We sell toys online, mostly as gifts, and want a remote control boxing robot that two children can fight with. It travels by post in a plain padded carton, and most returns in this group are for snapped parts and dead batteries.

1. Volume is 200,000 robots a year. Aim for 6 US dollars each ex works, without handset.
2. At rest, with its flagpole fitted, it is at most 85 mm wide, 75 mm deep and 105 mm high. It weighs at most 55 g.
3. It throws its left or right fist on command, each within 0.1 s. It advances and turns both ways on a smooth table. It need not reverse.
4. Two robots standing toe to toe, square on, can each hit the other's face with either fist.
5. Such a hit is sensed and shown by a light. The fifth hit ends the bout.
6. It plays for 0.4 h on a charge at 3.7 V nominal, the voltage our safety file covers, and refills within 90 minutes from our USB Micro-B lead.
7. It obeys our existing 2.4 GHz handset.
8. It carries our cloth flag, whose sleeve has a 3.8 mm bore.
9. It withstands a child's finger: 5 N rearward on either fist, 10 N down on the head, 2.5 N rearward on the tip of the flagpole.
10. It survives the post, and a 0.75 m fall onto a hard floor.
11. It meets EN 71-1 and EN 62115 for age six and up. The battery can't be reached without a tool, but our service desk can change it.
12. The maker is a contract toy factory with moulding, die casting, pad printing, ultrasonic welding and hand assembly lines. It buys in springs, stampings, turned and headed parts, extrusions, populated boards, motors and cells.

## Design

**One motor for two fists and two feet**

The brief asks for four motions: two fists and two feet. The obvious layout gives each its own small motor. I start from the cell instead. At a mean 0.15 A, 0.4 h of play takes 60 mAh, and a 60 mAh pouch rated at 10 C gives 0.6 A. One 6 × 12 mm coreless motor draws about 0.5 A stalled, so the cell can stall one motor but not two. Three more motors would also add about 4 g, three more bridges and their cost. The price aim and the cell both point to one motor.

It stands upright on the waist axis and swings a rotor 30° either way. One direction throws the left fist and kicks the left foot; the other does the same on the right. Alternate punches walk the robot forward and repeated ones turn it. The price of this is that it can't step without punching.

The stroke asks an estimated 6 mN·m of the rotor on average, and up to 9 at its end. The motor stalls at about 0.35 mN·m. A 3:1 stage and a 6:1 internal sector give 0.35 × 18 × 0.81 = 5 mN·m, which is too little. A second 3:1 stage gives 0.35 × 54 × 0.73 = 14 mN·m. The last mesh then carries 14 / 10.8 = 1.3 N, which moulded module 0.4 teeth take easily, so I don't pay for hobbed brass. The first compound gear is nylon and runs between acetal ones. The gears turn on 1 mm steel pins held in the deck.

The rotor needs no bought bearing. It only rocks, so its 9.75 mm bore turns directly on the 9.6 mm socket that holds the motor. At full back-swing its long right lug stops about 0.5 mm short of the backpack, so 30° is all there is.

**Sending a fist forward**

A rigid arm on one shoulder pin would turn the fist through the arm's full 82° and slap sideways. I use a four-bar: upper arm 18 mm, rear link about 18.8 mm, with the forearm as coupler. The forearm then turns only some 27° on the left and 38° on the right. A round post under each link rides on a rotor lug. The left shoulder pin leans 56° from vertical, which makes an uppercut; the right leans 21°, which makes a hook.

A torsion spring round each shoulder pin brings the arm back. It is 0.2 mm stainless wire with eight turns, wound up 80°, and gives 0.3 N·mm at rest and 0.63 when the arm is out. The links are acetal, since they slide on steel and on the rotor. The arm shells are ABS.

**Feet that push one way**

The rotor's end walls push the tips of two cranked levers, pivoted 26 mm above the floor. Each lever's fork carries a small tyred wheel whose axle floats 0.6 mm in a slot. When the fork kicks back, the floor drags the wheel forward onto two pawls and it locks. On the return it slides clear and rolls. The fork travels 6.8 mm; less 0.6 mm of float and up to one tooth, 1.7 mm at the tread, the foot gains at least 4.5 mm. The idle tyre rests on a bar across its sole, which brakes it, so the robot turns about that foot. Plain acetal wheels run in the heels.

**The head as a switch**

The helmet hangs on a 1.5 mm cross shaft. A blow swings the chin back, and a finger behind the face bends a 0.15 mm phosphor bronze leaf onto a contact. The leaf is also the return spring. At 8° it has moved 0.67 mm at 0.42 N/mm, so the chin needs 0.67 × 0.42 × 3.7 / 12 = 0.09 N. I estimate the punch at 0.1 to 0.2 N, so the margin is thin. The visor is clear PC, and a tinted PC cap on the backpack, behind the head, shows the light.

**Shells, screws and wires**

At 200,000 a year every plastic piece is moulded. The body is ABS with walls of about 1 to 1.1 mm, split so that most pieces come straight out of the tool; a few need slides for cross holes and sockets. The lever, elbow, rear wheel and head shafts are ISO 2338 pins, stock except the head's, which at 18 mm is longer than the standard's range for 1.5 mm and may have to be cut to order. All 24 screws are 1.4 mm tapping screws in two lengths, again for the price. The shoulder and link pins are cold headed, because each needs a head and a stop to set the arm's end float. The link pin stops at a shoulder; the shoulder pin is 2 mm thick down to its tip and stops on the floor of its seat.

The cell, board, charger and radio sit in the backpack. The limbs have no wires. Two motor leads and two switch leads pass through the torso's back, round notches in the board's edges, and end in keyed plugs. The cell has its own three-pin plug. Removing two lid screws frees the board, and the cell lies behind it on foam tape, so the service desk can change it.

Assembly starts with the wheels in their levers and the levers in the legs. The deck goes on the legs, then gears, hip, motor and rotor. The torso's back is pressed to the socket and holds the neck and arms on pegs until its front is screwed on. Backpack case, cell, board and light cap follow, then the helmet, the lid and last the pole. The pole is PP in a taper socket, so it can be packed loose and pushed in by the child.

**Against the brief**

- Volume: moulds, stock pins and headed pins suit it; the line rate is to be tested.
- Maker: met, as it moulds the plastics and buys in the pins, springs, stampings, board, motor and cell.
- Price: not costed. One motor, moulded gears and stock pins serve it.
- Size at rest: met, at 73 wide over the arms, 65 deep and 95 high, against 85, 75 and 105.
- Mass: I work with 40 g, and a piece-by-piece estimate comes to just over 46 g. To be weighed against 55 g.
- Punch time: 30° at a mean 400°/s is 0.075 s. To be tested, as are walking and turning.
- Face hits: missed square on. Both fists reach far enough: their fronts end 42 and 45 mm ahead of the waist, and the opponent's visor stands at 36. But the left first brushes the opponent's thumb, and lands when the opponent stands 1 to 24 mm to that side. The right meets the opponent's guard unless that robot is turned some 20°. The raised guard is what makes it look like a boxer, but it has to give way: the fists must rest clear of the opponent's punches. Where they can rest within the 85 mm of width has to be worked out for both arms, and it may cost some of that look.
- Hit sensing, light and five-hit count: to be tested, given the thin force margin.
- Play: 60 mAh / 150 mA = 0.4 h, with nothing in hand. To be tested. Cells fade with use, so before release it needs a larger one that still refills in 90 minutes, or a lower mean current.
- Voltage: met, with a single cell of 3.7 V nominal, which the safety file covers.
- Charging: 54 mA should take about 75 minutes. To be tested.
- Handset: to be tested with the board's radio.
- Flag: met. The 3.8 mm sleeve goes on over the foot of the 3.5 mm pole, and the 12 mm knob at the top stops it.
- 5 N on a fist: not shown, and to be tested. On the right arm, where the fist moves 17.6 mm per radian of the upper arm, it makes 5 × 17.6 = 88 N·mm, or 28 N at the stop lug, 3.1 mm from the pin. The lug shears at only 8 MPa. But the pin carries that 28 N at least 2.4 mm above its seat. A 1.5 mm tip in a seat 2.5 mm deep would put about 75 MPa on the seat's edge, where ABS yields near 45, and hold only about 3 N. So the pin goes in at its full 2 mm and 3.2 mm deep. The chamfer at its tip leaves 2.9 mm to bear, which makes 28 / (2 × 2.9) × (4 + 6 × 2.4 / 2.9) = 43 MPa. It should hold about 5.2 N, so the margin is thin, and less if the load sits higher on the pin. That height has to be worked out, and the pin or its seat enlarged if they fall short of 5 N, before the robot is released.
- 10 N on the head: to be tested. The shaft sees about 16 MPa, and the neck's legs bottom on the motor can after 0.15 mm.
- 2.5 N on the pole: 2.5 × 29.5 = 74 N·mm gives 19 MPa at the socket, and PP yields near 30. The backpack's screws each see about 31 N. The torso's keyed joint is not worked out, so this is to be tested.
- Post and fall: to be tested.
- Standards: to be tested, with the pole's tip as the point to watch. A child can fall on it face first, and a 4.1 mm cap, though enough to stop the flag, is too slim for that. So the pole ends in a knob 12 mm wide with edges rounded to 2 mm. Whether 12 mm is wide enough has to be settled with the test house.
- Battery access: met, behind two screws.

The model that follows still has the raised guard, which misses the brief and holds up its release. The knob's width holds it up too until the test house has settled it, as too narrow a knob could hurt a child. So do the cell, which has no reserve for fading, and the shoulder pin, until it is shown to hold 5 N.

design.py (build123d, millimetres) builds the pieces and their assembly, and ends with product, the parts list, where each made piece names the folder of its shop programs. Its other words: bodies: what moves as one, the first standing still; joins: how the copies of a body hold; joints: a tree, each at 0 in the pose drawn; holds_by: the pair that keeps a setting, or hand, or load; stops: copies that meet at the end of a range; couples: gears, screws, belts and cables; rolls: how it runs on the floor; cables: drawn only; order: each copy with the way it comes from, and how far; show: about six seconds of the product at work; along: threaded on before the wire is fixed; bends: pressed aside as the other moves; yearly: how many are made in a year; spec: the ratings, loads, sizes and flows of such a product; drives: what moves each axis. Part 1 of 3:

FILE: design.py
"""KO-BOT radio-controlled boxing robot: one motor swings a waist rotor that throws either fist and kicks the ratchet wheel of that side."""
import functools
import math

from build123d import *

# The robot faces -y, its left is +x, and the motor stands on x = y = 0. Left pieces are drawn, right ones mirrored.

# ---- General
WALL, LEG_WALL = 1.1, 1.0
DRAFT, LEAST_DRAFT = math.tan(math.radians(1)), math.tan(math.radians(0.6))
PLAY = 0.2  # running fits, on the diameter
SLIP, GRIP, PEG_GRIP, PIN_GRIP = 0.05, 0.08, 0.06, 0.015  # captive pins and cemented pegs; press fits of the motor, of pegs on crush flats and on knurls
LEAD_IN = 0.3  # chamfer at the mouth of a bore
PIN, SMALL_PIN, LONG_PIN, AXLE_L, HEAD_SHAFT_L, GEAR_PIN_L = 1.5, 1.0, 10, 8, 18, (6, 10)  # steel pins
PIN_EDGE = 0.1  # chamfer, as a share of the diameter
PIN_ROOM = 0.35  # end room of an ISO 2338 pin that is captive between two blind bores
SCREW_D, SCREW_L, LONG_SCREW_L, SCREW_HEAD, SCREW_HEAD_H = 1.4, 4, 6, 2.7, 1.16  # pan head tapping screw
PILOT, PILOT_DEPTH, SCREW_HOLE, COUNTERBORE, BOSS = 1.1, 3.6, 1.6, 3.0, 3.2

# ---- Legs: outlines are (y, z), tiers are (distance from the seam, outline or inset), but those of the fin start with x
SEAM_X, SPLAY = 13.9, 0.135  # the seam between the shells, at the floor, and its lean
SOLE = 0.5
FOOT_X, INSTEP_X = 13.5, 12.7
TOE = [(0, [(-24.2, SOLE), (-9, SOLE), (-10.5, 7.6), (-23.4, 6.7)]),
       (6.9, [(-24, 0.6), (-9.2, 0.6), (-10.7, 7.5), (-23.2, 6.6)]),
       (8.8, [(-19.6, 0.8), (-9.8, 0.8), (-11.1, 7.3), (-19.4, 6.7)])]
TOE_PANEL_W, TOE_PANEL_TOP, TOE_PANEL_Y = 3.8, 4.4, (-23.7, -22.9)
TOE_CAP_AT, TOE_CAP_R, TOE_BEVEL = (-12.4, 5.3), 8.2, 0.9
INSTEP = [(0, [(-22.5, 6), (-11, 6), (-11, 14.2), (-16.1, 14), (-22.1, 8.6)]),
          (4.2, [(-22.4, 6.1), (-11.1, 6.1), (-11.1, 14.05), (-16, 13.85), (-22, 8.5)]),
          (4.9, [(-21, 6.2), (-11.2, 6.2), (-11.2, 12.9), (-15.4, 12.7), (-20.7, 8)])]
# z, front, back, half width of the front flat, outer and inner half width
SHIN = [(0.9, -15.5, 9, 4.0, 8.4, 8.3), (7, -15.5, 9, 3.9, 9.0, 8.1), (14, -15, 7.8, 3.5, 8.1, 7.4), (22, -13, 6.8, 2.9, 7.0, 6.4), (29.8, -10, 7, 2.6, 5.4, 4.8)]
SHIN_RIDGES = [[(-9.3, 20.2), (-11.6, 17.3), (-14, 15.2)], [(-5.4, 22.6), (-7.2, 16), (-10.4, 11)]]
RIDGE_W, RIDGE_H = 0.9, 0.35
# rows of (distance from the seam, y, z)
KNEE_PAD = [[(0, -5.8, 31.5), (0, -11.8, 31.3), (0, -12.9, 28), (0, -14.9, 19.7), (0, -14.2, 18.8), (0, -5.8, 18.8)],
            [(3.1, -6, 31.3), (3.1, -11.6, 31.1), (3.1, -12.7, 28), (3, -14.7, 19.8), (3, -14, 18.9), (3, -6, 18.9)],
            [(4.4, -6.3, 30), (4.4, -9.9, 29.8), (4.6, -10.3, 27), (4.4, -11.6, 21.4), (4.4, -11.2, 20.8), (4.4, -6.3, 20.8)]]
KNEE_BAND = [[(0, -5.5, 32.9), (0, -12.7, 32.6), (0, -14.1, 29.1), (0, -5.5, 28)],
             [(3.3, -5.7, 32.4), (3.3, -12.4, 32.1), (3.3, -13.8, 29.15), (3.3, -5.7, 28.1)],
             [(4.6, -6.1, 31), (4.6, -10.3, 30.6), (4.8, -11.2, 28.9), (4.8, -6.1, 28.3)]]
KNEE_PANEL = [[(0, -11, 29.5), (0, -13, 29.5), (0, -15.2, 20.4), (0, -14.9, 19.9), (0, -12, 19.9)],
              [(2.9, -11.1, 29.4), (2.9, -12.8, 29.4), (1.7, -15, 20.7), (1.5, -14.7, 20.1), (1.5, -12.1, 20.1)],
              [(4.1, -11.2, 28.3), (4.1, -11.5, 28.3), (2.6, -14.2, 21.2), (2.3, -14.1, 20.7), (2.3, -12.2, 20.7)]]
KNEE_ROOM = [(-6.4, 30.6), (-11.2, 30.6), (-13.2, 21), (-6.4, 21)]
THIGH_FRONT, THIGH_BACK, THIGH_BOTTOM, THIGH_OUT, THIGH_IN, THIGH_CHAMFER = -8.4, 6.8, 26, (13.9, 14), (6.4, 4.4), 1.8
# y, z outside and inside, radius, height outside and inside
KNEE_DISC = (0, (26.2, 24.9), 4.4, (7.1, 7.4))
ANKLE_DISC = (2, (9.8, 7.9), 6.1, (9.9, 9.3))
DISC_SLOT_W, DISC_SLOT_DEPTH = 1.0, 0.3
HEEL_AT, HEEL_TIERS = (30.5, 8.4), [(0, 7.7), (3.2, 7.55), (5, 6.8), (6, 5.3)]
HEEL_NECK = [(4, 0.6), (37.2, 0.6), (38.1, 6), (30.5, 10.4), (14, 10.6), (4, 11.6)]
HEEL_NECK_TIERS = [(0, 0), (4, 0.1), (5.3, 1.2)]
FIN = [(16.5, [(17, 0.8), (34.4, 0.8), (33.4, 6.4), (27, 8.3), (17.6, 3.2)]),
       (30.4, [(25.4, 1), (30.8, 1), (30.5, 3.2), (28.6, 3.7), (25.6, 2.8)]),
       (31.1, [(26.1, 1.2), (30.2, 1.2), (30, 2.7), (28.6, 3), (26.2, 2.5)])]
FIN_ROOM = [(16, [(20, 1.9), (33, 1.9), (32.4, 5.5), (27, 7.1), (20, 3.3)]), (26.5, [(25.4, 2.1), (30.5, 2.1), (30.3, 3.2), (28.2, 3.7), (25.4, 2.8)])]
LEG_SCREWS = [(-21, 3.6), (-8.4, 22.1), (15, 5.6)]  # toe and shin
THIGH_SCREW, TAB_X, TAB_W, TAB_END = (2.7, 33), (6.9, 9.9), 4.4, 30.6  # the deck's tab inside the thigh
DECK_SCREW, DECK_BOSS_END = (7.1, -2.4), 29.3  # (x, y): down through the deck into the inner shell

# ---- Leg levers and wheels
LEVER_AT, LEVER_SWING, LEVER_HUB, LEVER_HUB_X = (-3, 26), 17.5, 4.0, (8.6, 13.0)
BLADE_X, BLADE_BACK, BLADE_W, BLADE_TOP = (10.2, 11.4), 3.8, 2.8, 48.2
BLADE_KNEES = [(-0.5, 35.2), (BLADE_BACK, 41)]
SHANK_W, SHANK_X, SHANK_CRANK = 2.6, (9.8, 12.8), (17, 10)
TYRE_D, TYRE_W, TYRE_GRIP, DRUM_D, BEAD_D, BEAD_W, WHEEL_W = 7.6, 2.0, 0.2, 5.6, 5.9, 0.7, 4.8
RATCHET_TEETH, RATCHET_D, RATCHET_ROOT, AXLE_D = 14, 5.4, 4.4, 2.0
FLOAT, CHEEK, FORK_GAP, FORK_TOP, FORK_BOTTOM, FORK_REACH = 0.6, 1.0, 5.2, 4.3, -2.1, (-4.2, 2.2)
PAWL = [(-4.2, -0.22), (-2.92, 0), (-2.92, 0.12), (-3.6, 1.1), (-4.2, 1.1)]
PAWL_W = 1.3
BRAKE_ANGLE, BRAKE_FACE, BRAKE_ROOT = 35, 1.6, (-15, 1.9)  # a bar across the sole, on which the tyre of a resting lever bears
REAR_WHEEL_Y, REAR_WHEEL_D, REAR_WHEEL_W, REAR_RIM_W, REAR_RIM_T, REAR_EDGE = HEEL_AT[0], 12, 3, 2.8, 1.4, 0.5
REAR_GAP = 0.4  # between the rear wheel's rim and its pocket in the heel
SPRING_Z, SPRING_D, SPRING_WIRE, SPRING_COILS, SPRING_FREE, SPRING_Y = 19.5, 2.8, 0.2, 8, 9.5, (-2.4, 4.1)
SPRING_PLAY, SPRING_RISE, SPRING_LIP, SPRING_CHANNEL, RIB = 0.3, 0.2, (1.0, 0.8), 2.5, 1.0  # the spring's pocket

# ---- Gear train
MODULE, PINION_TEETH, WHEEL_TEETH, RING_TEETH, SHIFT = 0.4, 9, 27, 54, 0.5
PINION_R, PINION_ROOT, WHEEL_R, WHEEL_ROOT, RING_R, RING_ROOT = 2.32, 1.36, 5.64, 4.68, 10.6, 11.54  # tip and root radii
PINION_BACKLASH, BACKLASH = 0.02, 0.12  # taken off a tooth of the pinions, and of the wheels and the ring
GEAR_FACE, WHEEL_FLARE, GEAR_PLAY, ROTOR_PLAY = 1.3, 1.3, 0.1, 0.15
STAGE_BIAS, RING_BIAS = 0.06, 0.08  # the pins stand this much into mesh, as the load takes up the bearings' play out of mesh
FIRST_Z, SECOND_Z, SECOND_TOP, SECOND_BEARING = 39.0, 40.8, 46.6, 103
MOTOR_D, MOTOR_L, MOTOR_SHAFT, MOTOR_E, MOTOR_NOSE = 6, 12, 0.8, 4, 2.2
PINION_L, PINION_FLOOR = 3.3, 0.9  # the pinion is pressed on until the shaft meets its floor

# ---- Deck and hip: plans are (half width, front, front corner, rear corner, rear)
DECK_Z, DECK_RIM = 35.7, 38.7
DECK = [(3.6, -6.6), (6.2, -8.3), (11.6, -8.3), (14, -6), (14, 8.6), (11.8, 11), (4, 12.4)]  # half outline, flush with the thighs
HIP_FLOOR, DECK_RIB = 42.4, 1.2
HIP_SCREWS = [(7.4, -6), (-11.2, 8.9), (-7.4, -6), (11.2, 8.9)]  # collars under the hip locate it on the first two bosses
PILOT_COLLAR, BLADE_LEAD_IN = (5.1, 1.0), 0.4
SKIRT = [(31, (19.2, -13.9, -7, 12.6, 17.6)), (48.5, (14.3, -11.5, -6.4, 12, 16.1))]
SKIRT_TOP = [(3.1, 45.1), (11.9, 45.6), (13.6, 47.9), (22, 47.9)]
SKIRT_HEM = [(3.1, 38.1), (10.4, 38.9), (12.2, 38.5), (13.8, 37.2), (17.9, 31.9), (19.2, 33.6)]
BUCKLE_W, BUCKLE_BACK = 3.1, -12.2
BUCKLE = [(BUCKLE_BACK - 0.2, 32.7), (-14.4, 32.7), (-15.3, 39.3), (-14.6, 41.3), (-13.9, 41.4), (-12.9, 45.3), (-11.2, 45.3), (-11.2, 43), (BUCKLE_BACK, 43)]
BUCKLE_RECESS = (1.7, 34.2, 38.4, -13.6)
SOCKET_D, SOCKET_TOP, SOCKET_FLATS, MOTOR_SEAT = 9.6, 55.3, 8.0, 2.0
KEY_W, KEY_TOP, KEY_REACH = 2.4, 54.2, 3.3  # a key on each torso half enters a window of the socket

# ---- Rotor: angles are measured rearward from the side
# Its swing ends where the leg levers meet their stops and the fists are out; swung back, the right lug just clears the backpack.
ROTOR_SWING, ROTOR_Z, ROTOR_TOP, LUG_Z = 30, 43.8, 50.1, 49.0
ROTOR_FRONT_R, ROTOR_MID_R, ROTOR_BACK_R, ROTOR_MID_ANGLE, ROTOR_WALL_ANGLE = 6.6, 9.9, 12.6, 4, 23
ROTOR_EDGE = 0.9
SECTOR = (59, 149)  # the internal gear, from +x
LUG_T, LUG_BEVEL, LUG_ANGLE = 1.4, 0.6, {1: 37.5, -1: 30}
LUG_GUSSET = [(11, 1), (17, 1), (17, LUG_T), (11, 3.2)]  # (radius, depth) behind the long right lug
LUGS = {1: [(10, LUG_Z), (16.5, LUG_Z), (17.5, 50), (17.5, 52), (15.5, 53), (11.6, 53), (11.6, ROTOR_TOP), (10, ROTOR_TOP)],  # (radius, z)
        -1: [(10, LUG_Z), (18, 49.2), (22.5, 50.4), (22.5, 52.4), (21, 53.9), (18.2, 53.9), (18.2, 50.5), (12.4, 50.7), (10, ROTOR_TOP)]}

# ---- Torso: half outlines are (x, z)
TORSO = [(4.6, 50.3), (10.8, 50.9), (11.5, 55), (9.6, 62.2)]
TORSO_FLOOR, TORSO_TOP = TORSO[0][1], TORSO[-1][1]
CHEST = [(-6.4, 62.2), (-12, 54.9), (-11, 50.3)]  # (y, z)
CHEST_SCREW, CHEST_SEAT = (8, 53.2), -9.2
CHEST_PANEL_W, CHEST_PANEL = 4.6, [(-5, 62.1), (-7.1, 62.1), (-13, 55.3), (-11.1, 50.4), (-5, 50.4)]
CHANNEL_X, CHANNEL_DEPTH = (4.6, 5.7), 0.6
BELLY_PLATE = [(-13.1, 3.9, 55.2), (-12, 2.4, 47.5)]  # (y, half width, z)
BELLY_BACK = -9.2
CLASP_X, CLASP = (6.9, 8.6), [(0, 61.5), (0, 63.4), (-5.8, 63.3), (-7.6, 61.9), (-7.7, 60.6), (-6, 60.6)]
COLLAR_W, COLLAR_TOP, COLLAR_Y = 4.9, 65, (-5.1, 4.2)
COLLAR_RIB, COLLAR_RIB_Y = [(4.5, 62), (5.7, 62), (5.7, 63.5), (5.3, 64.3), (4.5, 64.5)], -3.4
BACK_TIERS = [(2.4, 0), (7.6, 3.4)]  # (y, narrowing)
HUMP = [(7.4, 55), (7.4, 62)]
SLOT_Z, SLOT_H, SLOT_Y, FLANGE_H, FLANGE_T = 58.5, 3.0, 2.3, 4.9, 1.4  # shoulder flange
PEG, PEG_L, SHOULDER_PEG_DEPTH, BRACKET_PEG = 1.2, 2.0, 1.2, (4.6, 59.5)  # pegs of the back that hold the arms and the neck while the torso is open

# ---- Arms, in their own frames: x outward, y rearward, z along the pivots
ARMS = {1: dict(at=(15.8, 0, 60.9), tilt=56, rest=-25, yaw=19, taper=0.1, fist=(1.5, 1.0), knuckles=(-1.1, 2.6), fin=[(4.9, -4), (6, -7.8), (7.1, -8.4), (8.9, -6.6), (12.8, -4)]),
        -1: dict(at=(-15.7, 0, 62.1), tilt=21, rest=-23, yaw=-2, taper=0, fist=(0.8, 0), knuckles=(0, 3.8), fin=[(3.5, -4), (4.6, -9.8), (6.9, -10.2), (8.2, -7.4), (12.3, -4)])}
UPPER_ARM, UPPER_ARM_D, ELBOW_EYE = 18, 5.6, 4.4  # at rest the elbows are drawn back behind the shoulders
KEEL_X, KEEL_W = 7, 4.2  # the flat underside of the round arm
ARM_SWING = {1: 84, -1: 84}  # an uppercut and a hook
LINK_ROOT, LINK_END = {1: (1.0, 4.2), -1: (0.8, 4.2)}, {1: (0.8, 6.2), -1: (-0.2, 7.6)}  # from the shoulder and from the elbow
LINK_Z, LINK_W, LINK_EYES, LINK_EYE_Z, FIN_T = (-4.6, -3.0), 2.4, (4.0, 3.4), -5.5, 1.4
LINK_END_Z, LINK_RELIEF, LINK_RAMP = (-3.4, -1.8), 1.9, (4.2, 3.0)  # the link's end steps up over the boss that seats its pin in the forearm's floor
POST, POST_R = {1: (5.6, 1, -7.7), -1: (8.1, 1, -8.2)}, 1.0  # the round tip behind the fin, which rides on the face of the rotor's lug
SHOULDER_GAP = 0.15
SHOULDER_CAP = [(0, 5.1), (1.8, 5.0), (3.3, 3.5)]  # (z, radius over the corners)
SHOULDER_CROWN = [(2.5, 3.2), (4.5, 2.9)]
SHOULDER_RIB_W, SHOULDER_RIB = 2.2, [(-4.55, 1), (-4.5, 2.3), (-2.6, 4.3), (2.6, 4.3), (5.9, 2.4), (5.9, 1)]
SHOULDER_BASE = [(-SHOULDER_GAP, 5.1), (-2.1, 5.0), (-6.5, 2.4)]
STOP_R, STOP_D, STOP_L, STOP_TIP, STOP_ARC = 3.1, 1.2, 1.8, 0.4, (280, 315)  # lug and arc slot inside the shoulder
COIL_D, COIL_WIRE, COIL_TURNS, COIL_PITCH, COIL_LEGS = 2.7, 0.2, 8, 0.22, {-1: 1.9, 1: 2.8}  # the arms' return springs
COIL_PRELOAD = 80  # the left arm's weight pulls it off its rest, and the right's drags on its shoulder's rim
COIL_FLOOR, COIL_SLOT, COIL_PARK, COIL_FAN = -2.4, 0.8, 5, (3.4, -0.85)  # its seat in the base
JOURNAL, RIVET_HEAD, RIVET_HEAD_H, RIVET_EDGE, RIVET_TIP, SHOULDER_SEAT, SHOULDER_FLOOR, END_FLOAT = 2.0, 3.0, 0.6, 0.2, 2.5, 3.5, -5.6, 0.1  # headed pivot pins
FOREARM_WALL, FOREARM_SPLIT, FOREARM_TOP, FOREARM_BOTTOM = 1.05, 0.5, 6.3, -5.8
FOREARM = [(6.1, -23), (6.8, -19.6), (6.8, -4), (6.1, 6.5), (5.3, 10.4), (-2.6, 10.4), (-4.6, 6), (-5.2, -4), (-5.2, -19.6), (-4.5, -23)]
FOREARM_ENDS = {1: [(4.7, -21.8), (5.2, -19.4), (5.2, -4), (4.6, 6), (3.7, 9.2), (-1.8, 9.2), (-2.7, 5.4), (-2.6, -4), (-2.6, -19.4), (-2.1, -21.8)],
                -1: [(4, -21.8), (4.6, -19.4), (4.9, -4), (5, 6.3), (4.2, 9.8), (-2.2, 9.8), (-3.1, 5.6), (-3, -4), (-3, -19.4), (-2.4, -21.8)]}
FOREARM_WINDOW = [(-9, -13), (-3.6, -7.6), (2.5, 1), (4.15, 3.6), (4.15, 13), (-9, 13)]
CUFF_Y, CUFF_PROUD = (-19.2, -16.8), 0.35
ARM_PLATE = [(4.2, -16.5), (4.5, -2), (3.4, 4), (-1.2, 4), (-2.2, -2), (-1.6, -16.5)]
ARM_PLATE_H, ELBOW_PAD, ELBOW_NOTCH_Y = {1: 0.6, -1: 0.3}, (1, 9), 8.4  # on the top and the bottom shell; a pad and a notch on the elbow's outer side
FOREARM_SCREW = (1.4, -13)
KNUCKLE_W = 2.0
KNUCKLE = [(-22.9, 3.4), (-22.9, 4.9), (-25.8, 6.6), (-25.8, 7.4), (-23, 8.9), (-19.6, 8.9), (-17.4, 6), (-19.6, 3.4)]
FIST_W, FIST_H, FIST_Y, FIST_R, FINGER_PITCH, CREASE_D = 11.6, 9.4, (-33.4, -23.6), 2.4, 2.9, 0.7
PALM_AT, PALM_D, PALM_T = (-1, -2.7), 5.8, 1.6  # the round heel of the hand
THUMB_X, THUMB_W, THUMB_Y, THUMB_Z = -5.2, 3.6, (-30.6, -23.7), (-5.2, 3.0)
WRIST_W, WRIST_H, WRIST_FLANGE, ELBOW_PIN_Z = 3.6, 3.0, 5.8, -5.2

# ---- Head
HEAD_Z, HEAD_NOD, HEAD_SEAT = 76.5, 10, 9.2
HELMET_W, HELMET_FRONT, HELMET_BACK, HELMET_BOW, HELMET_CORNER, HELMET_Z = 9.6, 12, 9.5, 24, 4.4, (64.5, 80)
DOME_R, DOME_H, CREST_W, CREST_Y, CREST_Z = 7.7, 2.2, 8.3, 3.0, (81.7, 83.5)
EAR_X, EAR_Y, EAR_Z = (8.6, 11.1), (-2.5, 4.4), (67.8, 79.3)
VISOR_T, FACE_BACK, VISOR_Y, VISOR_Z, BROW_Z = 1.05, 2.2, -2.7, (66.2, 78.7), 75.9
CHEEK_Y, CHEEK_TOP = -6, 68.2  # the chin rises toward each ear
BRACKET_T = 1.2  # half thickness
BRACKET = [(6, 59.7), (6, 61), (3.7, 61), (3.7, 62.3), (4.9, 62.3), (4.9, 70), (7.2, 74), (7.2, 78.2), (4.7, 78.2), (4.7, 75.6), (3.4, 74.6)]
BRACKET_LEG_X, BLADE_ROOM = (2.3, 3.7), 0.7  # legs over the motor's rim; recess behind the switch blades
LEAF_X, LEAF_W, LEAF_T, LEAF_ROOT, LEAF_SCREW_Z, LEAF_Z, LEAF_PAD = 1.8, 2.8, 0.15, 3.2, 62.7, (59.4, 74.4), 1.0
STRIP_CORNER, STRIP_TAIL = 0.2, 1.2
CONTACT_T, FINGER_Z, FINGER_D, FINGER_PRELOAD, STOP_FINGER_X, TAIL_Z = 0.2, 72.8, 1.6, 0.15, 4.3, 66.8
HELMET_PEG_AT, HELMET_PEG = (9.1, 70.5), (1.2, 1.5)

# ---- Backpack
PACK_Y, PACK_SPLIT, PACK_WALL = (20.2, 33.2), 28.8, 1.05
PACK = [(-11.6, 40.2), (11.6, 40.2), (11.6, 83), (4.8, 83), (4.8, 74.2), (-11.6, 74.2)]
YOKE, YOKE_Y = [(8.4, 62.4), (10.2, 62.4), (11.3, 64.8), (9.9, 66.9), (8.4, 66.9)], 16.9
RING_AT, RING_D, RING_Y, KNOB_D, KNOB_ARM, KNOB_Y, RING_PEG = (14.4, 68.4), 4.9, (23, 24), 3.3, 2.4, 21.3, 2.0
CAP_Z, CAP_Y, CAP_NECK = (83.1, 85.1), 3.2, (2.2, 2.4)
PACK_BUMP, POLE_LUG = (0.5, 25, (70.2, 72)), (-14.3, 53.8)  # height, front and z of a pad on each side; the corner of a lug under the pole
POLE_X, POLE_D, POLE_TOP, POLE_CAP, POLE_CAP_L = -15.5, 3.5, 95, 12, 4.2  # the cap is a broad knob, as a child can fall on it
POLE_FOOT, POLE_SEAT, POLE_SOCKET, POLE_WEB = 60.5, 5, 5.7, 2.4
POLE_TAPER, POLE_CONE, POLE_SPARE, POLE_GRIP = 1 / 20, 7, 2, 0.04  # the foot wedges in its socket, with room to sink 2 deeper
PACK_SCREW, LID_SCREW, WIRE_HOLE = (4.6, 56.8), (8.2, 50.1), (58, 5.2, 3.2)  # the hole's height above the floor, width and height
CELL, CELL_Z, TAPE, TAPE_T, SWELL = (17.5, 5.2, 12.5), 66.35, (14, 8), 0.3, 0.8  # 501215 pouch at its largest, with its protection board; room for it to swell
BOARD_T, BOARD_W, BOARD_Z, TONGUE_X, TONGUE_TOP = 0.8, 10.4, (41.4, 72.7), (6, 10.4), 80.7
NOTCH_Z, NOTCH, WIRE_D, AERIAL_AT = (53.3, 59.5), 1.2, 0.6, (-8.6, 70.9)  # the leads pass round the board's edges
PLUGS = {"cell": (4.3, 56.2), "motor": (-4.3, 54.8), "hit": (7.6, 63)}  # keyed sockets on the lid's side of the board
SWITCH_AT, SWITCH, SWITCH_LEVER, SWITCH_TRAVEL, SWITCH_PITCH, SWITCH_HOLE = (0, 50.1), (8.5, 3.7, 3.5), (2, 1.5, 3), 2, 2.5, 0.9
USB_X, USB_WINDOW = -3.6, (8.4, 3.3)  # opening in the backpack's floor for a USB Micro-B socket
CHARGE_LED, CHARGE_LED_HOLE = (7.4, 43.4), 1.2


# ---- Modelling helpers
def inset(outline, by):
    """The polygon with every edge moved inward: one distance, or one for each edge."""
    edges = list(zip(outline, outline[1:] + outline[:1]))
    turn = math.copysign(1, sum(a[0] * b[1] - b[0] * a[1] for a, b in edges))
    lines = []
    for (a, b), d in zip(edges, by if isinstance(by, list) else [by] * len(edges)):
        nx, ny = turn * (a[1] - b[1]) / math.dist(a, b), turn * (b[0] - a[0]) / math.dist(a, b)
        lines.append((nx, ny, nx * a[0] + ny * a[1] + d))
    return [((c * e - b * f) / (a * e - b * d), (a * f - c * d) / (a * e - b * d)) for (a, b, c), (d, e, f) in zip(lines[-1:] + lines, lines)]


def both(half):
    """A symmetric outline from its +x half."""
    return half + [(-x, z) for x, z in reversed(half)]


def oblong(a0, a1, b0, b1):
    return [(a0, b0), (a1, b0), (a1, b1), (a0, b1)]


def polar(r, angle, centre=(0, 0)):
    return (centre[0] + r * math.cos(math.radians(angle)), centre[1] + r * math.sin(math.radians(angle)))


def turned(point, angle, centre=(0, 0)):
    x, y = point[0] - centre[0], point[1] - centre[1]
    return polar(math.hypot(x, y), math.degrees(math.atan2(y, x)) + angle, centre)


def at_x(x, outline):
    return [(x, a, b) for a, b in outline]


def at_y(y, outline):
    return [(a, y, b) for a, b in outline]


def at_z(z, outline):
    return [(a, b, z) for a, b in outline]


def facets(*rings):
    """A ruled loft through rings of corners; facets that are flat stay true planes."""
    def skin(p):
        p = [Vector(v) for v in p]
        normal = (p[1] - p[0]).cross(p[2] - p[0]).normalized()
        if all(abs(normal.dot(v - p[0])) < 1e-7 for v in p):
            return [Face(Wire.make_polygon(p))]
        if len(p) == 4:
            return [Face.make_surface_from_curves(Edge.make_line(p[0], p[1]), Edge.make_line(p[3], p[2]))]
        return skin([p[0], p[1], p[2], p[-1]]) + skin(p[2:])
    sides = [f for a, b in zip(rings, rings[1:]) for k in range(len(a)) for f in skin([a[k - 1], a[k], b[k], b[k - 1]])]
    return Solid(Shell(skin(rings[0]) + sides + skin(rings[-1])))


def drafted(at, outline, *tiers):
    """An outline drawn out along an axis through tiers of (position, inset)."""
    return facets(*(at(h, inset(outline, d)) for h, d in tiers))


def slab(x0, x1, y0, y1, z0, z1):
    return Solid.make_box(abs(x1 - x0), abs(y1 - y0), abs(z1 - z0), Plane((min(x0, x1), min(y0, y1), min(z0, z1))))


def rod(start, end, d, draft=0.0):
    """A round pin or boss, d across at its start and growing by its draft toward its end."""
    way = Vector(end) - Vector(start)
    seat = Plane(origin=start, z_dir=way)
    return Solid.make_cone(d / 2, d / 2 + draft * way.length, way.length, seat) if draft else Solid.make_cylinder(d / 2, way.length, seat)


def bore(mouth, end, d, lead=LEAD_IN):
    """A round hole with a lead-in at its mouth."""
    way = (Vector(end) - Vector(mouth)).normalized()
    return rod(mouth, end, d) + rod(mouth, Vector(mouth) + way * lead, d + 2 * lead, -1)


def peg_hole(mouth, end):
    """A square hole with a lead-in: a round peg crushes its flats into the corners, which takes up the scatter of both mouldings."""
    way = Vector(end) - Vector(mouth)
    with BuildPart() as hole:
        with BuildSketch(Plane(origin=mouth, z_dir=way)):
            Rectangle(PEG - PEG_GRIP, PEG - PEG_GRIP)
        extrude(amount=way.length)
        add(bore(mouth, end, PEG - 2 * PEG_GRIP))
    return hole.part


def ball(centre, r):
    return Solid.make_sphere(r, Plane(origin=centre, x_dir=(0, 0, -1), z_dir=(1, 0, 0)))


def handed(part, side):
    """The left piece as drawn, or its mirror image for the right."""
    if side > 0:
        return part
    with BuildPart() as other:
        add(part)
        mirror(about=Plane.YZ, mode=Mode.REPLACE)
    return other.part


def gear_outline(teeth, shift, tip, root, thinner, flare=0.0):
    """Involute teeth of 20 degrees, one of them on +x; thinner is the backlash taken off each tooth, and flare widens its root, in degrees."""
    pitch = MODULE * teeth / 2
    base = pitch * math.cos(math.radians(20))

    def involute(r):
        angle = math.acos(min(base / r, 1))
        return math.tan(angle) - angle

    def half(r):
        return math.degrees((MODULE * (math.pi / 2 + 2 * shift * math.tan(math.radians(20))) - thinner) / (2 * pitch) + involute(pitch) - involute(r))

    foot = max(base, root)
    with BuildSketch() as outline:
        with BuildLine():
            for k in range(teeth):
                mid, step = 360 * k / teeth, 360 / teeth
                for way in (-1, 1):
                    ThreePointArc(*(polar(r, mid + way * half(r)) for r in (foot, (foot + tip) / 2, tip)))
                    if foot > root:
                        Line(polar(root, mid + way * (half(foot) + flare)), polar(foot, mid + way * half(foot)))
                Line(polar(tip, mid - half(tip)), polar(tip, mid + half(tip)))
                Line(polar(root, mid + half(foot) + flare), polar(root, mid + step - half(foot) - flare))
        make_face()
    return outline.sketch


def dowel(d, length):
    with BuildPart() as pin:
        Cylinder(d / 2, length, align=(Align.CENTER, Align.CENTER, Align.MIN))
        chamfer(pin.edges().filter_by(GeomType.CIRCLE), d * PIN_EDGE)
    return pin.part


# ---- Legs
def seam_x(z):
    return SEAM_X - SPLAY * z


SEAM = Plane(origin=(SEAM_X, 0, 0), x_dir=(0, 1, 0), z_dir=(1, 0, SPLAY))
REAR_AXLE = (seam_x(REAR_WHEEL_D / 2), REAR_WHEEL_Y, REAR_WHEEL_D / 2)
SPRING_X = seam_x(SPRING_Z)
FRONT_AXLE = (FOOT_X, LEVER_AT[0] - (LEVER_AT[1] - TYRE_D / 2) * math.tan(math.radians(LEVER_SWING / 2)), TYRE_D / 2)


def leg_mound(out, rows, centre=None, past=1.6):
    """A faceted bulge on the outer (1) or inner (-1) shell, from rows of (distance, y, z); it runs past the seam and is trimmed later."""
    first = [tuple(u - (v - u) * past / rows[1][0][0] for u, v in zip(a, b))[1:] for a, b in zip(*rows[:2])]
    return facets(*([((centre or seam_x(z)) + out * w, y, z) for w, y, z in row] for row in [at_x(-past, first), *rows[1:]]))


def leg_drum(out, y, z, tiers):
    """A round bulge that leans with the leg, from tiers of (distance, radius)."""
    return Solid.make_loft([Wire.make_circle(r, Plane(origin=(seam_x(z) + out * w, y, z), x_dir=(SPLAY, 0, -1), z_dir=SEAM.z_dir)) for w, r in tiers], ruled=True)


def shin(out, wall=0.0, past=1.0):
    """The flared shin, lofted through level sections."""
    sections = []
    for k, (z, front, back, flat, *widths) in enumerate(SHIN):
        z += (-1.5, 0, 0, 0, -wall)[k] if wall else 0
        front, back, flat, w = front + wall, back - wall, flat - wall / 2, widths[out < 0] - wall * (1.3 if k == 0 and out > 0 else 1)
        p = [Vector(seam_x(z) + out * a, y, z) for a, y in [(-past, front - 0.05 * past), (flat, front + 0.05 * flat), (w, front + 0.52 * (back - front)), (-past, back + 0.05 * past)]]
        ahead, behind = p[2].Y - p[1].Y, p[3].Y - p[2].Y
        sections.append(Wire([Edge.make_line(p[0], p[1]),
                              Edge.make_bezier(p[1], p[1] + (out * (w - flat) * 0.7, 0.22 * ahead, 0), p[2] - (0, 0.45 * ahead, 0), p[2]),
                              Edge.make_bezier(p[2], p[2] + (0, 0.75 * behind, 0), p[3] + (out * 0.75 * (w + past), -0.05 * (w + past), 0), p[3]),
                              Edge.make_line(p[3], p[0])]))
    return Solid.make_loft(sections)


def thigh(out, wall=0.0, past=1.2):
    rings = []
    for z, x in zip((THIGH_BOTTOM, DECK_Z), THIGH_OUT if out > 0 else THIGH_IN):
        x, front, back, bevel = x - out * wall, THIGH_FRONT + wall, THIGH_BACK - wall, THIGH_CHAMFER - wall / 2
        root = seam_x(z) - out * past
        rings.append(at_z(z + wall / 2 * (1 if z == DECK_Z else -1), [(root, front), (x - out * bevel, front + 0.15), (x, front + bevel), (x, back - bevel), (x - out * bevel, back - 0.15), (root, back)]))
    return facets(*rings)


def leg_discs(out, wall=0.0):
    discs = []
    for y, zs, r, heights in (KNEE_DISC, ANKLE_DISC):
        h, r = heights[out < 0] - wall * 1.2, r - wall
        discs.append(leg_drum(out, y, zs[out < 0], [(-0.8 - wall, r + 0.2), (h - 0.9, r), (h, r - 0.9)]))
    return discs


def toe_cap(wall=0.0):
    return ball((FOOT_X - 0.1, *TOE_CAP_AT), TOE_CAP_R - wall) & slab(0, 30, -30, 0, 3, 30)


@functools.cache
def leg_skin(out):
    with BuildPart() as skin:
        add(shin(out))
        if out > 0:
            for ridge in SHIN_RIDGES:
                with BuildSketch(Plane.YZ.offset(SEAM_X)):
                    SlotArc(Edge.make_three_point_arc(*ridge), RIDGE_W)
                add(extrude(amount=12, mode=Mode.PRIVATE) & shin(out).moved(Pos(RIDGE_H, 0, 0)))
        add(thigh(out))
        add(leg_discs(out))
        for rows in (KNEE_PAD, KNEE_BAND, KNEE_PANEL):
            add(leg_mound(out, rows))
        add(leg_mound(out, [at_x(w, o) for w, o in TOE], FOOT_X))
        y, z = TOE[0][1][0]
        bevel = [(y - 1, z - 1), (y + TOE_BEVEL + 1, z - 1), (y - 1, z + TOE_BEVEL + 1)]
        add(leg_mound(out, [at_x(w, inset(bevel, -w * DRAFT)) for w in (0, 10)], FOOT_X, 2), mode=Mode.SUBTRACT)
        add([toe_cap(), toe_cap(-RIDGE_H) & shin(out).moved(Pos(out * RIDGE_H, -RIDGE_H, 0))])  # with a bead where it meets the shin
        add(leg_mound(out, [at_x(w, o) for w, o in INSTEP], INSTEP_X))
        add(leg_mound(out, [at_x(w, inset(HEEL_NECK, d)) for w, d in HEEL_NECK_TIERS]))
        add(leg_drum(out, *HEEL_AT, [(-1.3, HEEL_TIERS[0][1] + 0.06), *HEEL_TIERS[1:]]))
        if out > 0:
            add(facets(*(at_x(x, o) for x, o in FIN)))
    return skin.part


@functools.cache
def leg_room(out, wall=LEG_WALL):
    """The hollow of a shell, before its bosses."""
    with BuildPart() as room:
        add(shin(out, wall + 0.1, 2.0))
        add(thigh(out, wall + 0.1, 2.2))
        add(leg_discs(out, wall))
        toe = wall + WALL - LEG_WALL
        add(leg_mound(out, [at_x(w - toe * k / 2, inset(o, [toe, toe, toe, toe + 0.7 * (k < 2)])) for k, (w, o) in enumerate(TOE)], FOOT_X, 2.4))
        add(toe_cap(toe))
        add(leg_mound(out, [at_x(w, inset(KNEE_ROOM, wall - LEG_WALL + w * 0.05)) for w in (0, 3.1 - wall)], past=2.5))
        add(leg_mound(out, [at_x(w - wall * (0, 0.55, 1.1)[k], inset(HEEL_NECK, d + wall * (1, 1, 0.55)[k])) for k, (w, d) in enumerate(HEEL_NECK_TIERS)], past=2.6))
        add(leg_drum(out, *HEEL_AT, [(-2.3, HEEL_TIERS[0][1] - wall), *((w - wall * (k + 1) / 3, r - wall * (1 - k / 5)) for k, (w, r) in enumerate(HEEL_TIERS[1:]))]))
        window = oblong(REAR_WHEEL_Y - 5.9, REAR_WHEEL_Y + 5.9, -1, 5)  # for the rear wheel
        near, deep = REAR_AXLE[0] - out * 2.9, REAR_AXLE[0] + out * (REAR_WHEEL_W / 2 + 0.6)
        add(drafted(at_x, window, (near, 0), (deep, 0.1)))
        add(rod((deep, *REAR_AXLE[1:]), (near, *REAR_AXLE[1:]), REAR_WHEEL_D + 2 * REAR_GAP, DRAFT))
        if out > 0:
            add(facets(*(at_x(x, inset(o, wall - LEG_WALL)) for x, o in FIN_ROOM)))
    return room.part


def brake_outline():
    """The bar whose sloping face is the lever's rest stop; it also holds the idle foot, so that a kick turns the robot about it."""
    touch = polar(TYRE_D / 2, 180 + BRAKE_ANGLE, FRONT_AXLE[1:])
    low, high = (polar(BRAKE_FACE / 2, BRAKE_ANGLE + a, touch) for a in (-90, 90))
    y, z = BRAKE_ROOT
    return [(y, -2), (low[0], -2), low, high, (high[0] - RIB, high[1]), (high[0] - RIB - 0.4, z), (y, z)]


def spring_channel(back):
    """A trough round the rear end of the lever's spring, open toward the lever."""
    front, half = SPRING_Y[1] - SPRING_CHANNEL, (SPRING_D + SPRING_PLAY) / 2
    low, high = SPRING_Z - half, SPRING_Z + half + SPRING_RISE
    return [(front, low - RIB), (back, low - RIB), (back, high + RIB), (front, high + RIB), (front, high), (SPRING_Y[1], high), (SPRING_Y[1], low), (front, low)]


def deck_screw_hole(top):
    return rod((*DECK_SCREW, DECK_Z + WALL - LONG_SCREW_L - 0.6), (*DECK_SCREW, top), PILOT)


@functools.cache
def leg_shell(out):
    """The outer (1) or inner (-1) shell of the left leg."""
    far = SEAM_X + out * 14
    pivots = [(LEVER_HUB_X[out > 0] + out * PLAY, *LEVER_AT), (REAR_AXLE[0] + out * (REAR_WHEEL_W / 2 + PLAY), *REAR_AXLE[1:])]
    with BuildPart() as room:
        add(leg_room(out))
        for y, z in LEG_SCREWS:
            add(rod((seam_x(z) - out * 4, y, z), (far, y, z), COUNTERBORE + 1.8 if out > 0 else BOSS, LEAST_DRAFT), mode=Mode.SUBTRACT)
        for x, y, z in pivots:
            add(rod((x, y, z), (far, y, z), PIN + 2, DRAFT), mode=Mode.SUBTRACT)
        add(drafted(at_x, brake_outline(), (FOOT_X - out * 3, 3 * LEAST_DRAFT), (FOOT_X + out * 12, -12 * LEAST_DRAFT)), mode=Mode.SUBTRACT)
        fence = oblong(SPRING_Y[0] - 1, SPRING_Y[1] + (0.5 if out < 0 else 3), SPRING_Z - RIB / 2, SPRING_Z + RIB / 2)  # along each side of the spring
        add(drafted(at_x, fence, (SPRING_X + out * (SPRING_D / 2 + SPRING_PLAY + 0.1), 0), (far, -12 * LEAST_DRAFT)), mode=Mode.SUBTRACT)
        if out > 0:
            add(rod((TAB_X[1], *THIGH_SCREW), (far, *THIGH_SCREW), COUNTERBORE + 1.8, LEAST_DRAFT), mode=Mode.SUBTRACT)
        else:
            add(drafted(at_x, spring_channel(9), (SPRING_X + 3, 3 * LEAST_DRAFT), (SPRING_X - 12, -12 * LEAST_DRAFT)), mode=Mode.SUBTRACT)
            x, y = DECK_SCREW
            add([rod((x, y, DECK_BOSS_END), (x, y, DECK_Z + 1), BOSS), drafted(at_x, oblong(y - BOSS / 2, y + BOSS / 2, DECK_BOSS_END, DECK_Z + 1), (x, 0), (far, -8 * LEAST_DRAFT))], mode=Mode.SUBTRACT)
    with BuildPart() as shell:
        add(leg_skin(out))
        add(room.part, mode=Mode.SUBTRACT)
        split(bisect_by=SEAM, keep=Keep.TOP if out > 0 else Keep.BOTTOM)
        for (x, y, z), middle, length in zip(pivots, (sum(LEVER_HUB_X) / 2, REAR_AXLE[0]), (LONG_PIN, AXLE_L)):
            add(bore((x, y, z), (middle + out * (length + PIN_ROOM) / 2, y, z), PIN + SLIP), mode=Mode.SUBTRACT)
        if out > 0:
            for x, y, z in leg_screw_seats():
                add([rod((x, y, z), (far, y, z), COUNTERBORE - 0.1, LEAST_DRAFT), rod((x + 1, y, z), (x - 2.5, y, z), SCREW_HOLE)], mode=Mode.SUBTRACT)
        else:
            for y, z in LEG_SCREWS:
                add(rod((seam_x(z) + 1, y, z), (seam_x(z) - PILOT_DEPTH, y, z), PILOT), mode=Mode.SUBTRACT)
            reach = SPRING_D / 2 + SPRING_PLAY / 2  # the trough runs on past the seam, so that it holds the whole spring while the leg is open
            add(drafted(at_x, spring_channel(SPRING_Y[1] + RIB), (SPRING_X - 1, -LEAST_DRAFT), (SPRING_X + reach, reach * LEAST_DRAFT)))
            add(deck_screw_hole(DECK_Z), mode=Mode.SUBTRACT)
        add(toe_panel(), mode=Mode.SUBTRACT)
        for y, zs, r, heights in (KNEE_DISC, ANKLE_DISC):
            z = zs[out < 0]
            face = seam_x(z) + out * heights[out < 0]
            add(facets(*([(face + out * w - SPLAY * (b - z), a, b) for a, b in oblong(y - DISC_SLOT_W / 2, y + DISC_SLOT_W / 2, z - r / 2, z + r / 2)] for w in (-DISC_SLOT_DEPTH, 1))), mode=Mode.SUBTRACT)
    return shell.part


def toe_panel():
    return drafted(at_x, [(-26, 0), (TOE_PANEL_Y[0], 0), (TOE_PANEL_Y[1], TOE_PANEL_TOP), (-26, TOE_PANEL_TOP)], (FOOT_X - TOE_PANEL_W, 0), (FOOT_X + TOE_PANEL_W, 0))


def leg_screw_seats():
    return [(seam_x(z) + WALL, y, z) for y, z in LEG_SCREWS] + [(TAB_X[1] + WALL, *THIGH_SCREW)]


def make_left_outer_leg():
    return leg_shell(1)


def make_left_inner_leg():
    return leg_shell(-1)


def make_right_outer_leg():
    return handed(leg_shell(1), -1)


def make_right_inner_leg():
    return handed(leg_shell(-1), -1)


def on_fork(outline):
    """From the fork's frame (origin on the free axle, up toward the pivot) to (y, z)."""
    return [tuple(a + b for a, b in zip(turned(p, -LEVER_SWING / 2), FRONT_AXLE[1:])) for p in outline]


def blade_outline():
    back = [(LEVER_AT[0] + BLADE_W / 2, LEVER_AT[1]), *BLADE_KNEES, (BLADE_BACK, BLADE_TOP)]
    return back + [(y - BLADE_W, z + 0.6 * (0 < k < 3)) for k, (y, z) in reversed(list(enumerate(back)))]


def leg_lever():
    """Cranked lever: the rotor pushes its blade, and its fork carries the floating wheel and two pawls"""
    fork_x = (FOOT_X - FORK_GAP / 2 - CHEEK, FOOT_X + FORK_GAP / 2 + CHEEK)

    def shank(z, x0, x1):
        y = LEVER_AT[0] - (LEVER_AT[1] - z) * math.tan(math.radians(LEVER_SWING / 2))
        return at_z(z, oblong(x0, x1, y - SHANK_W / 2, y + SHANK_W / 2))

    with BuildPart() as lever:
        add(drafted(at_x, blade_outline(), (BLADE_X[0], 0), (BLADE_X[1], 0)))
        add(rod((LEVER_HUB_X[0], *LEVER_AT), (LEVER_HUB_X[1], *LEVER_AT), LEVER_HUB))
        add(facets(shank(LEVER_AT[1], *SHANK_X), shank(SHANK_CRANK[0], *SHANK_X), shank(SHANK_CRANK[1], fork_x[0] + 1, FOOT_X + 1.6), shank(FRONT_AXLE[2] + FORK_TOP + 0.6, fork_x[0] + 1, FOOT_X + 1.6)))
        cheek = [(FORK_REACH[0], -0.4), (FORK_REACH[0] + 2, FORK_BOTTOM), (FORK_REACH[1] - 1, FORK_BOTTOM), (FORK_REACH[1], FORK_BOTTOM + 1), (FORK_REACH[1], FORK_TOP + 1.3), (-2.2, FORK_TOP + 1.3), (FORK_REACH[0], 2.4)]
        add(drafted(at_x, on_fork(cheek), (fork_x[0], 0), (fork_x[1], 0)))
        add(fork_gap(), mode=Mode.SUBTRACT)
        for way in (-1, 1):
            add(drafted(at_x, on_fork(PAWL), (FOOT_X + way * (FORK_GAP / 2 - PAWL_W), 0), (FOOT_X + way * FORK_GAP / 2, 0)))
        with BuildSketch(Plane.YZ):
            with Locations(on_fork([(-FLOAT / 2, 0)])):
                SlotCenterToCenter(FLOAT, AXLE_D + PLAY, rotation=-LEVER_SWING / 2)
        extrude(amount=20, mode=Mode.SUBTRACT)
        add(bore((LEVER_HUB_X[0], *LEVER_AT), (LEVER_HUB_X[1], *LEVER_AT), PIN + PLAY), mode=Mode.SUBTRACT)
        (y, _), half, (long, thick) = SPRING_Y, (SPRING_D + SPRING_PLAY) / 2, SPRING_LIP
        lip = [(y - 1.5, half + thick), (y + long, half + thick), (y + long, half + 0.1), (y, half)]  # the spring's seat, between two lips
        add(drafted(at_x, [(a, SPRING_Z + b) for a, b in lip] + [(a, SPRING_Z - b) for a, b in reversed(lip)], (SHANK_X[0], 0), (SHANK_X[1], 0)))
    return lever.part


def fork_gap(reach=8):
    return drafted(at_x, oblong(FRONT_AXLE[1] + FORK_REACH[0] - 0.2, reach, 0, FRONT_AXLE[2] + FORK_TOP), (FOOT_X - FORK_GAP / 2, 0), (FOOT_X + FORK_GAP / 2, 0))


def make_left_lever():
    return leg_lever()


def make_right_lever():
    return handed(leg_lever(), -1)


def make_front_wheel():
    """Drum between two ratchet rings, with a bead that keeps the tyre on"""
    step = 360 / RATCHET_TEETH
    with BuildPart() as wheel:
        with BuildSketch():
            Polygon(*(polar(d / 2, step * k + a) for k in range(RATCHET_TEETH) for d, a in ((RATCHET_ROOT, 0), (RATCHET_D, 0), (RATCHET_D, step / 6))), align=None)
        extrude(amount=WHEEL_W / 2, both=True)
        Cylinder(DRUM_D / 2, TYRE_W)
        Cylinder(BEAD_D / 2, BEAD_W)
        add(bore((0, 0, WHEEL_W / 2), (0, 0, -WHEEL_W / 2), AXLE_D - PIN_GRIP), mode=Mode.SUBTRACT)
        add(bore((0, 0, -WHEEL_W / 2), (0, 0, 0), AXLE_D - PIN_GRIP), mode=Mode.SUBTRACT)
    return wheel.part


def make_front_axle():
    return dowel(AXLE_D, AXLE_L)  # it rolls along its slot, so a thick one reaches the pawl early in the kick


def make_tyre():
    with BuildPart() as tyre:
        Cylinder(TYRE_D / 2, TYRE_W)
        fillet(tyre.edges().filter_by(GeomType.CIRCLE), 0.3)
        Hole((DRUM_D - TYRE_GRIP) / 2)
        Cylinder((BEAD_D - TYRE_GRIP) / 2, BEAD_W, mode=Mode.SUBTRACT)
    return tyre.part


def make_rear_wheel():
    with BuildPart() as wheel:
        Cylinder(REAR_WHEEL_D / 2, REAR_RIM_W)
        fillet(wheel.edges().filter_by(GeomType.CIRCLE), REAR_EDGE)
        with Locations((0, 0, 1.55), (0, 0, -1.55)):
            Cylinder(REAR_WHEEL_D / 2 - REAR_RIM_T, 2, mode=Mode.SUBTRACT)
        Cylinder(PIN / 2 + 1.1, REAR_WHEEL_W)
        add([bore((0, 0, way * REAR_WHEEL_W / 2), (0, 0, 0), PIN + PLAY) for way in (-1, 1)], mode=Mode.SUBTRACT)
    return wheel.part

def make_lever_spring():
    with BuildPart() as spring:
        with BuildSketch():
            Circle(SPRING_D / 2)
            Circle(SPRING_D / 2 - SPRING_WIRE, mode=Mode.SUBTRACT)
        extrude(amount=SPRING_Y[1] - SPRING_Y[0])
    return spring.part


# ---- Gear train, deck, hip and rotor
STAGE = MODULE * (PINION_TEETH + WHEEL_TEETH) / 2 - STAGE_BIAS
SECOND_R = MODULE * (RING_TEETH - PINION_TEETH) / 2 + RING_BIAS
FIRST_BEARING = SECOND_BEARING - math.degrees(math.acos(SECOND_R / 2 / STAGE))
FIRST_AT, SECOND_AT = polar(STAGE, FIRST_BEARING), polar(SECOND_R, SECOND_BEARING)
HIP_TOP = HIP_FLOOR + WALL
FIRST_PIN_Z, PINION_Z = HIP_TOP - 0.2 - GEAR_PIN_L[0], HIP_TOP - MOTOR_E - PINION_FLOOR
GROOVE_Z = (TORSO_FLOOR - 0.05, TORSO_FLOOR + WALL + 0.05)


def meshed(wheel_turn, toward):
    """The turn of a pinion that meshes with a wheel so turned; toward is the bearing from the wheel to the pinion."""
    return toward + 180 + 180 / PINION_TEETH + (toward - wheel_turn) * WHEEL_TEETH / PINION_TEETH


SECOND_TURN = SECOND_BEARING
FIRST_TURN = meshed(SECOND_TURN, math.degrees(math.atan2(FIRST_AT[1] - SECOND_AT[1], FIRST_AT[0] - SECOND_AT[0])))
MOTOR_TURN = meshed(FIRST_TURN, FIRST_BEARING + 180)


def pinion(height, end):
    """Pinion teeth from z = 0 up, chamfered at the top (1) or bottom (-1) end, which finds the mesh."""
    with BuildPart() as teeth:
        extrude(gear_outline(PINION_TEETH, SHIFT, PINION_R, PINION_ROOT, PINION_BACKLASH), height, dir=(0, 0, 1))
        z = height * (end > 0)
        add(rod((0, 0, z), (0, 0, z - end * height), 2 * (PINION_R - LEAD_IN), 1), mode=Mode.INTERSECT)
    return teeth.part


def compound_gear(height):
    with BuildPart() as gear:
        extrude(gear_outline(WHEEL_TEETH, -SHIFT, WHEEL_R, WHEEL_ROOT, BACKLASH, WHEEL_FLARE), GEAR_FACE, dir=(0, 0, 1))
        add(pinion(height, 1))
        add(bore((0, 0, 0), (0, 0, height), SMALL_PIN + GEAR_PLAY), mode=Mode.SUBTRACT)
    return gear.part


def make_first_gear():
    return compound_gear(HIP_FLOOR - 0.15 - FIRST_Z)


def make_second_gear():
    return compound_gear(SECOND_TOP - SECOND_Z)


def make_first_gear_pin():
    return dowel(SMALL_PIN, GEAR_PIN_L[0])


def make_second_gear_pin():
    return dowel(SMALL_PIN, GEAR_PIN_L[1])


def make_motor_pinion():
    with BuildPart() as gear:
        add(pinion(PINION_L, -1))
        add(bore((0, 0, PINION_L), (0, 0, PINION_FLOOR), MOTOR_SHAFT - PIN_GRIP), mode=Mode.SUBTRACT)
    return gear.part


def hip_plan(z, plan, less=0.0):
    """A level section with bowed front, sides and back."""
    w, front, ahead, behind, back = plan
    w, front, ahead, behind, back = w - less, front + less, ahead + less * 0.7, behind - less * 0.7, back - less
    with BuildSketch(Plane.XY.offset(z)) as section:
        with BuildLine():
            ThreePointArc((0.5 - w, ahead), (0, front), (w - 0.5, ahead))
            ThreePointArc((w - 0.5, behind), (0, back), (0.5 - w, behind))
            for way in (-1, 1):
                ThreePointArc((way * (w - 0.5), ahead), (way * w, (ahead + behind) / 2), (way * (w - 0.5), behind))
        make_face()
        fillet(section.vertices(), 3.2 - less)
    return section.sketch.face()


def hip_loft(*sections):
    return Solid.make_loft([hip_plan(*s).outer_wire() for s in sections], ruled=True)


def skirt_plan(z):
    (z0, low), (z1, high) = SKIRT
    return [a + (b - a) * (z - z0) / (z1 - z0) for a, b in zip(low, high)]


def skirt_room(top=HIP_FLOOR, less=WALL + 0.05):
    return hip_loft((30, skirt_plan(30), less), (top, skirt_plan(top), less))


def below_hem():
    """All that lies under the skirt's lower edge."""
    with BuildPart() as below:
        with BuildSketch(Plane.XZ):
            with BuildLine():
                Line((0, SKIRT_HEM[0][1]), SKIRT_HEM[0])
                Line(*SKIRT_HEM[:2])
                ThreePointArc(*SKIRT_HEM[1:4])
                Polyline(*SKIRT_HEM[3:], (60, SKIRT_HEM[-1][1]), (60, 0), (0, 0))
                mirror(about=Plane.YZ)
            make_face()
        extrude(amount=60, both=True)
    return below.part


def blade_front(z):
    """How far forward the blade's front edge comes at that height."""
    y, up = turned((BLADE_BACK - BLADE_W, BLADE_TOP), LEVER_SWING, LEVER_AT)
    return y + (up - z) * math.tan(math.radians(LEVER_SWING))


def key(way, end, start=KEY_REACH, more=0.0):
    """The key of the torso's front (-1) or back (1), out to y = end."""
    outline = oblong(-(KEY_W + more) / 2, (KEY_W + more) / 2, TORSO_FLOOR - more / 2, KEY_TOP + more / 2)
    return drafted(at_y, outline, *((way * y, [0, *3 * [(KEY_REACH - y) * LEAST_DRAFT]]) for y in (start, end)))


def socket_window(way):
    """The back key is pressed into its window, and holds the back while the torso is filled; the front one slips in."""
    return key(way, 3 * SOCKET_D, MOTOR_D / 2 - 0.5, SLIP if way < 0 else -SLIP)


def make_hip():
    with BuildPart() as hip:
        add(hip_loft(*SKIRT))
        add(skirt_room(), mode=Mode.SUBTRACT)
        add(hip_loft((HIP_TOP, skirt_plan(48), 1.1), (49, skirt_plan(48), 1.0)), mode=Mode.SUBTRACT)
        add(below_hem(), mode=Mode.SUBTRACT)
        add(drafted(at_y, both(SKIRT_TOP + [(22, 50)]), (-20, 0), (20, 0)), mode=Mode.SUBTRACT)
        bevel = [0, 0.25, 0.25, 0.25, 0.25, 0, 0, 0, 0]
        add(drafted(at_x, BUCKLE, (-BUCKLE_W, bevel), (0.25 - BUCKLE_W, 0), (BUCKLE_W - 0.25, 0), (BUCKLE_W, bevel)))
        w, z0, z1, floor = BUCKLE_RECESS
        add(drafted(at_y, oblong(-w, w, z0, z1), (floor, 0.25), (-16, -0.1)), mode=Mode.SUBTRACT)
        # Motor socket, which is the rotor's bearing and the torso's spigot
        add(rod((0, 0, HIP_TOP), (0, 0, SOCKET_TOP), SOCKET_D, -LEAST_DRAFT))
        add(rod((0, 0, HIP_TOP), (0, 0, ROTOR_Z - 0.05), SOCKET_D + 1.8))
        add(rod((0, 0, HIP_TOP + MOTOR_SEAT), (0, 0, SOCKET_TOP + 1), MOTOR_D - GRIP, DRAFT), mode=Mode.SUBTRACT)
        add(rod((0, 0, HIP_TOP), (0, 0, HIP_TOP + MOTOR_SEAT), MOTOR_D - GRIP), mode=Mode.SUBTRACT)
        with BuildSketch(Plane.XY.offset(HIP_TOP)):  # ribs that grip the motor above its seat
            with PolarLocations((MOTOR_D - GRIP) / 2, 4, 45):
                Rectangle(0.5, 0.6, align=(Align.MIN, Align.CENTER))
        extrude(amount=SOCKET_TOP - HIP_TOP)
        add(rod((0, 0, SOCKET_TOP), (0, 0, SOCKET_TOP - 1), MOTOR_D + 0.9, -0.5), mode=Mode.SUBTRACT)
        chamfer(hip.edges().group_by(Axis.Z)[-1].sort_by(SortBy.LENGTH)[-1], LEAD_IN)
        for way in (-1, 1):
            add([slab(-6, 6, way * SOCKET_FLATS / 2, way * 6, *GROOVE_Z), socket_window(way)], mode=Mode.SUBTRACT)
        d, depth = PILOT_COLLAR
        for at in HIP_SCREWS[:2]:
            add(rod((*at, HIP_FLOOR - depth), (*at, HIP_FLOOR), d) - bore((*at, HIP_FLOOR - depth), (*at, HIP_FLOOR), BOSS + 2 * SLIP))
        with BuildSketch(Plane.XY.offset(HIP_FLOOR)):
            Circle(PINION_R + 0.15)
            with Locations(SECOND_AT):
                Circle(PINION_R + 0.5)
            with Locations(HIP_SCREWS):
                Circle(SCREW_HOLE / 2)
        extrude(amount=2, mode=Mode.SUBTRACT)
        add(bore((*FIRST_AT, HIP_FLOOR), (*FIRST_AT, HIP_TOP), SMALL_PIN + SLIP), mode=Mode.SUBTRACT)
        for way in (-1, 1):  # the front ends of these slots stop the levers
            slot = oblong(*sorted((way * (BLADE_X[0] - 0.3), way * (BLADE_X[1] + 0.3))), blade_front(HIP_TOP) - 0.02, BLADE_BACK + 0.35)
            add(drafted(at_z, slot, (HIP_FLOOR - depth, -BLADE_LEAD_IN), (HIP_FLOOR, -BLADE_LEAD_IN), (HIP_FLOOR + BLADE_LEAD_IN, 0), (HIP_TOP + 1, 0)), mode=Mode.SUBTRACT)
    return hip.part


def blade_slot(way):
    """The deck's slot for a lever, with a lead-in below."""
    slot = oblong(*sorted((way * (BLADE_X[0] - 0.3), way * (BLADE_X[1] + 0.3))), -6.6, BLADE_BACK + 0.3)
    return drafted(at_z, slot, (DECK_Z, [-BLADE_LEAD_IN * (k != 2 + way) for k in range(4)]), (DECK_Z + BLADE_LEAD_IN, 0), (DECK_Z + WALL + 0.1, 0))
